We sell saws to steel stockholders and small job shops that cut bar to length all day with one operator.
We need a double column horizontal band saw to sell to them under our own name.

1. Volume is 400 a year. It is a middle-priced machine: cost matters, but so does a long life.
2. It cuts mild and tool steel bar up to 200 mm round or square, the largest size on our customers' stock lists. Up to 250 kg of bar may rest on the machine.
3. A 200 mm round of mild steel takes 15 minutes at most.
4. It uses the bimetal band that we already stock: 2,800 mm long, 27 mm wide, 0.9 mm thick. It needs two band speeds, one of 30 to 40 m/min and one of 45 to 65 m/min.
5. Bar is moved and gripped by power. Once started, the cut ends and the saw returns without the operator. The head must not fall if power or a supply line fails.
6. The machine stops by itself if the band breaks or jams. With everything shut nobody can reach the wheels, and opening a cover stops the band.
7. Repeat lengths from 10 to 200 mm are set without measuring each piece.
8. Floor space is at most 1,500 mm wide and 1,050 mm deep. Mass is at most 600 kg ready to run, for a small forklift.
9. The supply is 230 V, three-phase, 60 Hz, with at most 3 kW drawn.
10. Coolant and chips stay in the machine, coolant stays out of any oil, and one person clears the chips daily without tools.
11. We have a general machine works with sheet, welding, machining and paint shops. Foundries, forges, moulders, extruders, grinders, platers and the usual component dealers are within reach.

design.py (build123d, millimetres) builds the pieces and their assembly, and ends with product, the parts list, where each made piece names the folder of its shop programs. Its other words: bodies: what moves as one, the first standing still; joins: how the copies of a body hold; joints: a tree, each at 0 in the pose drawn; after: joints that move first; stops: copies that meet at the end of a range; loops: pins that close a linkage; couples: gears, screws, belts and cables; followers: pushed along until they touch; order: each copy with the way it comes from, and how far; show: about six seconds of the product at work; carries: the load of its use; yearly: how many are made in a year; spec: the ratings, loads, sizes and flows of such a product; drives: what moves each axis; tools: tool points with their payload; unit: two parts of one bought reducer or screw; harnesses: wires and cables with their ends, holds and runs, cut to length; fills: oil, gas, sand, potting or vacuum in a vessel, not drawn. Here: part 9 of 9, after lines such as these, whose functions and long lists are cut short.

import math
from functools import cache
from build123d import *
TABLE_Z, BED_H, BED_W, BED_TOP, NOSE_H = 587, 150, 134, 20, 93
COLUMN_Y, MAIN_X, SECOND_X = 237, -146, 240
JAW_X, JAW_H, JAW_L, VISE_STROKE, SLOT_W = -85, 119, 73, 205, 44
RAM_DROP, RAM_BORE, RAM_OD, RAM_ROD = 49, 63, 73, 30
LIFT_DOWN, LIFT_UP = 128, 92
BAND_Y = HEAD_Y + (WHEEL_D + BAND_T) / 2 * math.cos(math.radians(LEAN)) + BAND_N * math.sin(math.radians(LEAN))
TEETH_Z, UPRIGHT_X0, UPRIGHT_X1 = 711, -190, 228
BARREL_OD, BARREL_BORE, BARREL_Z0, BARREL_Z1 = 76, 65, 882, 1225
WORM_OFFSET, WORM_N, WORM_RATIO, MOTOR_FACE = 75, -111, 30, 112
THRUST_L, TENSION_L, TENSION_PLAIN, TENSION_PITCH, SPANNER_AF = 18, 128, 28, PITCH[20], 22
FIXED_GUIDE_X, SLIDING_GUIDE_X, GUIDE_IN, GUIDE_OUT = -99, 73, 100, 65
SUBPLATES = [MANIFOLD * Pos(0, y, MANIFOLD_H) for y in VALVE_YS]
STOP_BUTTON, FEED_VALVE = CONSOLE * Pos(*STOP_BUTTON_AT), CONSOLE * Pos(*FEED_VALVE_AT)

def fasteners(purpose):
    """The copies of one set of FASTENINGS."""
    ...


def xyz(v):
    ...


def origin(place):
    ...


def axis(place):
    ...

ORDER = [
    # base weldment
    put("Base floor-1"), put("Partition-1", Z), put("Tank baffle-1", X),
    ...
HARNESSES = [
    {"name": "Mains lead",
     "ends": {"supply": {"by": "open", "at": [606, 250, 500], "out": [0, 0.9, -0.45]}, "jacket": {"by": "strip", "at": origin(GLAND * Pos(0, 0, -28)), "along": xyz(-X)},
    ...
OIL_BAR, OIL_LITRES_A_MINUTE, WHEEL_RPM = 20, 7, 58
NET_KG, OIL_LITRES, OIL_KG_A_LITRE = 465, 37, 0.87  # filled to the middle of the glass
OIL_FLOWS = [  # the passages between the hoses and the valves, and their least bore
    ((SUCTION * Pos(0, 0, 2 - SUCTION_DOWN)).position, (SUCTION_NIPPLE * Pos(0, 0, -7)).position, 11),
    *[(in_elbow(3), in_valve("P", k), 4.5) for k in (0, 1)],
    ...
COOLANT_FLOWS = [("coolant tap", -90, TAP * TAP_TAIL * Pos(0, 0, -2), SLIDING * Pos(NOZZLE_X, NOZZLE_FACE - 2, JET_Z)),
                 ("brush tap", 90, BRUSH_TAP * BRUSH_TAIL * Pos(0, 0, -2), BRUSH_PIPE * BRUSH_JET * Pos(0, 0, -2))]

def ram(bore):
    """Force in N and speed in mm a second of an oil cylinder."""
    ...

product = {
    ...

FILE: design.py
    "couples": [
        {"follows": "saw rotor", "drive": "band", "ratio": WORM_RATIO, "between": ["Worm-1", "Worm wheel-1"], "unit": True},
        {"follows": "idler wheel", "drive": "band", "between": ["Idler wheel-1", "Drive wheel-1"], "belt": "Band-1"},
        {"follows": "tension", "drive": "tension screw", "ratio": -TENSION_PITCH / 360, "between": ["Tension slider-1", "Tension screw-1"]},
    ],
    "followers": [
        {"joint": "upper switch", "between": ["Switch plunger-1", "Trip dog-1"], "toward": -1},
        {"joint": "lower switch", "between": ["Switch plunger-2", *fasteners("striker")], "toward": -1},
    ],
    "drives": [
        {"joint": "lift", "by": ["Lift barrel-1", "Main column-1"], **ram(BARREL_BORE), "brake": True},  # the holding valve traps the oil; if a hose fails, the burst valve in the column does
        {"joint": "vise", "by": ["Vise barrel-1", "Vise piston-1"], **ram(RAM_BORE)},
        {"joint": "band", "by": ["Saw motor-1", "Saw motor shaft-1"], "rated": 180, "peak": 360, "speed": WHEEL_RPM * 6},  # 8.2 N m x 30 x 0.73
        {"joint": "feed roller", "by": ["Feed motor-1", "Feed motor shaft-1"], "rated": 8, "peak": 10, "speed": 180},
        {"joint": "oil pump", "by": ["Pump motor-1", "Pump motor shaft-1"], "rated": 3, "peak": 7, "speed": 10200},
    ],
    "tools": [
        {"on": "Bed-1", "at": [JAW_X + 100, COLUMN_Y, TABLE_Z], "payload_kg": 250},  # a metre of 200 round
        {"on": "Band-1", "at": [JAW_X + 100, round(BAND_Y, 2), TEETH_Z], "payload_kg": 0},
    ],
    "carries": [{"on": ["Bed-1"], "newtons": 2500}],
    "fills": [{"in": "Base floor-1", "of": "mineral oil", "litres": OIL_LITRES}],
    "order": ORDER,
    "harnesses": [{**harness, "after": "Speed switch block-1"} for harness in HARNESSES],
    "show": [
        {"move": {"lift": 45, "vise": VISE_STROKE, "guide": GUIDE_OUT}, "seconds": 1.5},
        {"move": {"feed roller": -360}, "seconds": 0.7},
        {"move": {"vise": 150}, "seconds": 0.5},
        {"move": {"band": 1080, "brush": -4320, "lift": -LIFT_DOWN, "oil pump": 3600}, "seconds": 3, "steady": True},
        {"move": {"lift": 0, "vise": 0, "guide": 0}, "seconds": 1.3},
    ],
    "spec": {
        "grams": 1000 * round(NET_KG + OIL_LITRES * OIL_KG_A_LITRE),
        "size": [1350, None, None],
        "volts": 230,
        "watts": 2300,
        "mates": [["Worm box-1", "IEC 90 B5 input"], ["Pump bracket-1", "IEC 80 B14 input"], ["Manifold-1", "NG6 subplate", origin(SUBPLATES[1]), [0, 0, 1]],
                  ["Roller post-1", "UCP 204 frame"], ["Drive wheel-1", "keyed hub 45"], ["Console-1", "22 hole", origin(STOP_BUTTON), axis(STOP_BUTTON)]],
        "work": [{"drive": "vise", "by": "fluid", "out": "vise", "travel": VISE_STROKE, "newtons": 5500, "rated": ram(RAM_BORE)["peak"]},  # at the rod; the slide's friction leaves 4200 or more at the jaw
                 {"drive": "lift", "by": "fluid", "out": "lift", "travel": LIFT_DOWN + LIFT_UP, "newtons": 2000, "rated": ram(BARREL_BORE)["peak"]}],
        "flows": [{"of": "oil", "bar": OIL_BAR, "in": xyz(start), "out": xyz(finish), "bore": bore} for start, finish, bore in OIL_FLOWS]
        + [{"of": "coolant", "bar": 0.3, "in": origin(start), "out": origin(finish), "open": {tap: 0}, "shut": {tap: shut}, "bore": 3} for tap, shut, start, finish in COOLANT_FLOWS],
        "loads": [{"in": "Lift barrel-1", "bar": OIL_BAR}, {"in": "Vise barrel-1", "bar": OIL_BAR}, {"joint": "tension", "newtons": 9000}],  # both strands of the band
    },
}
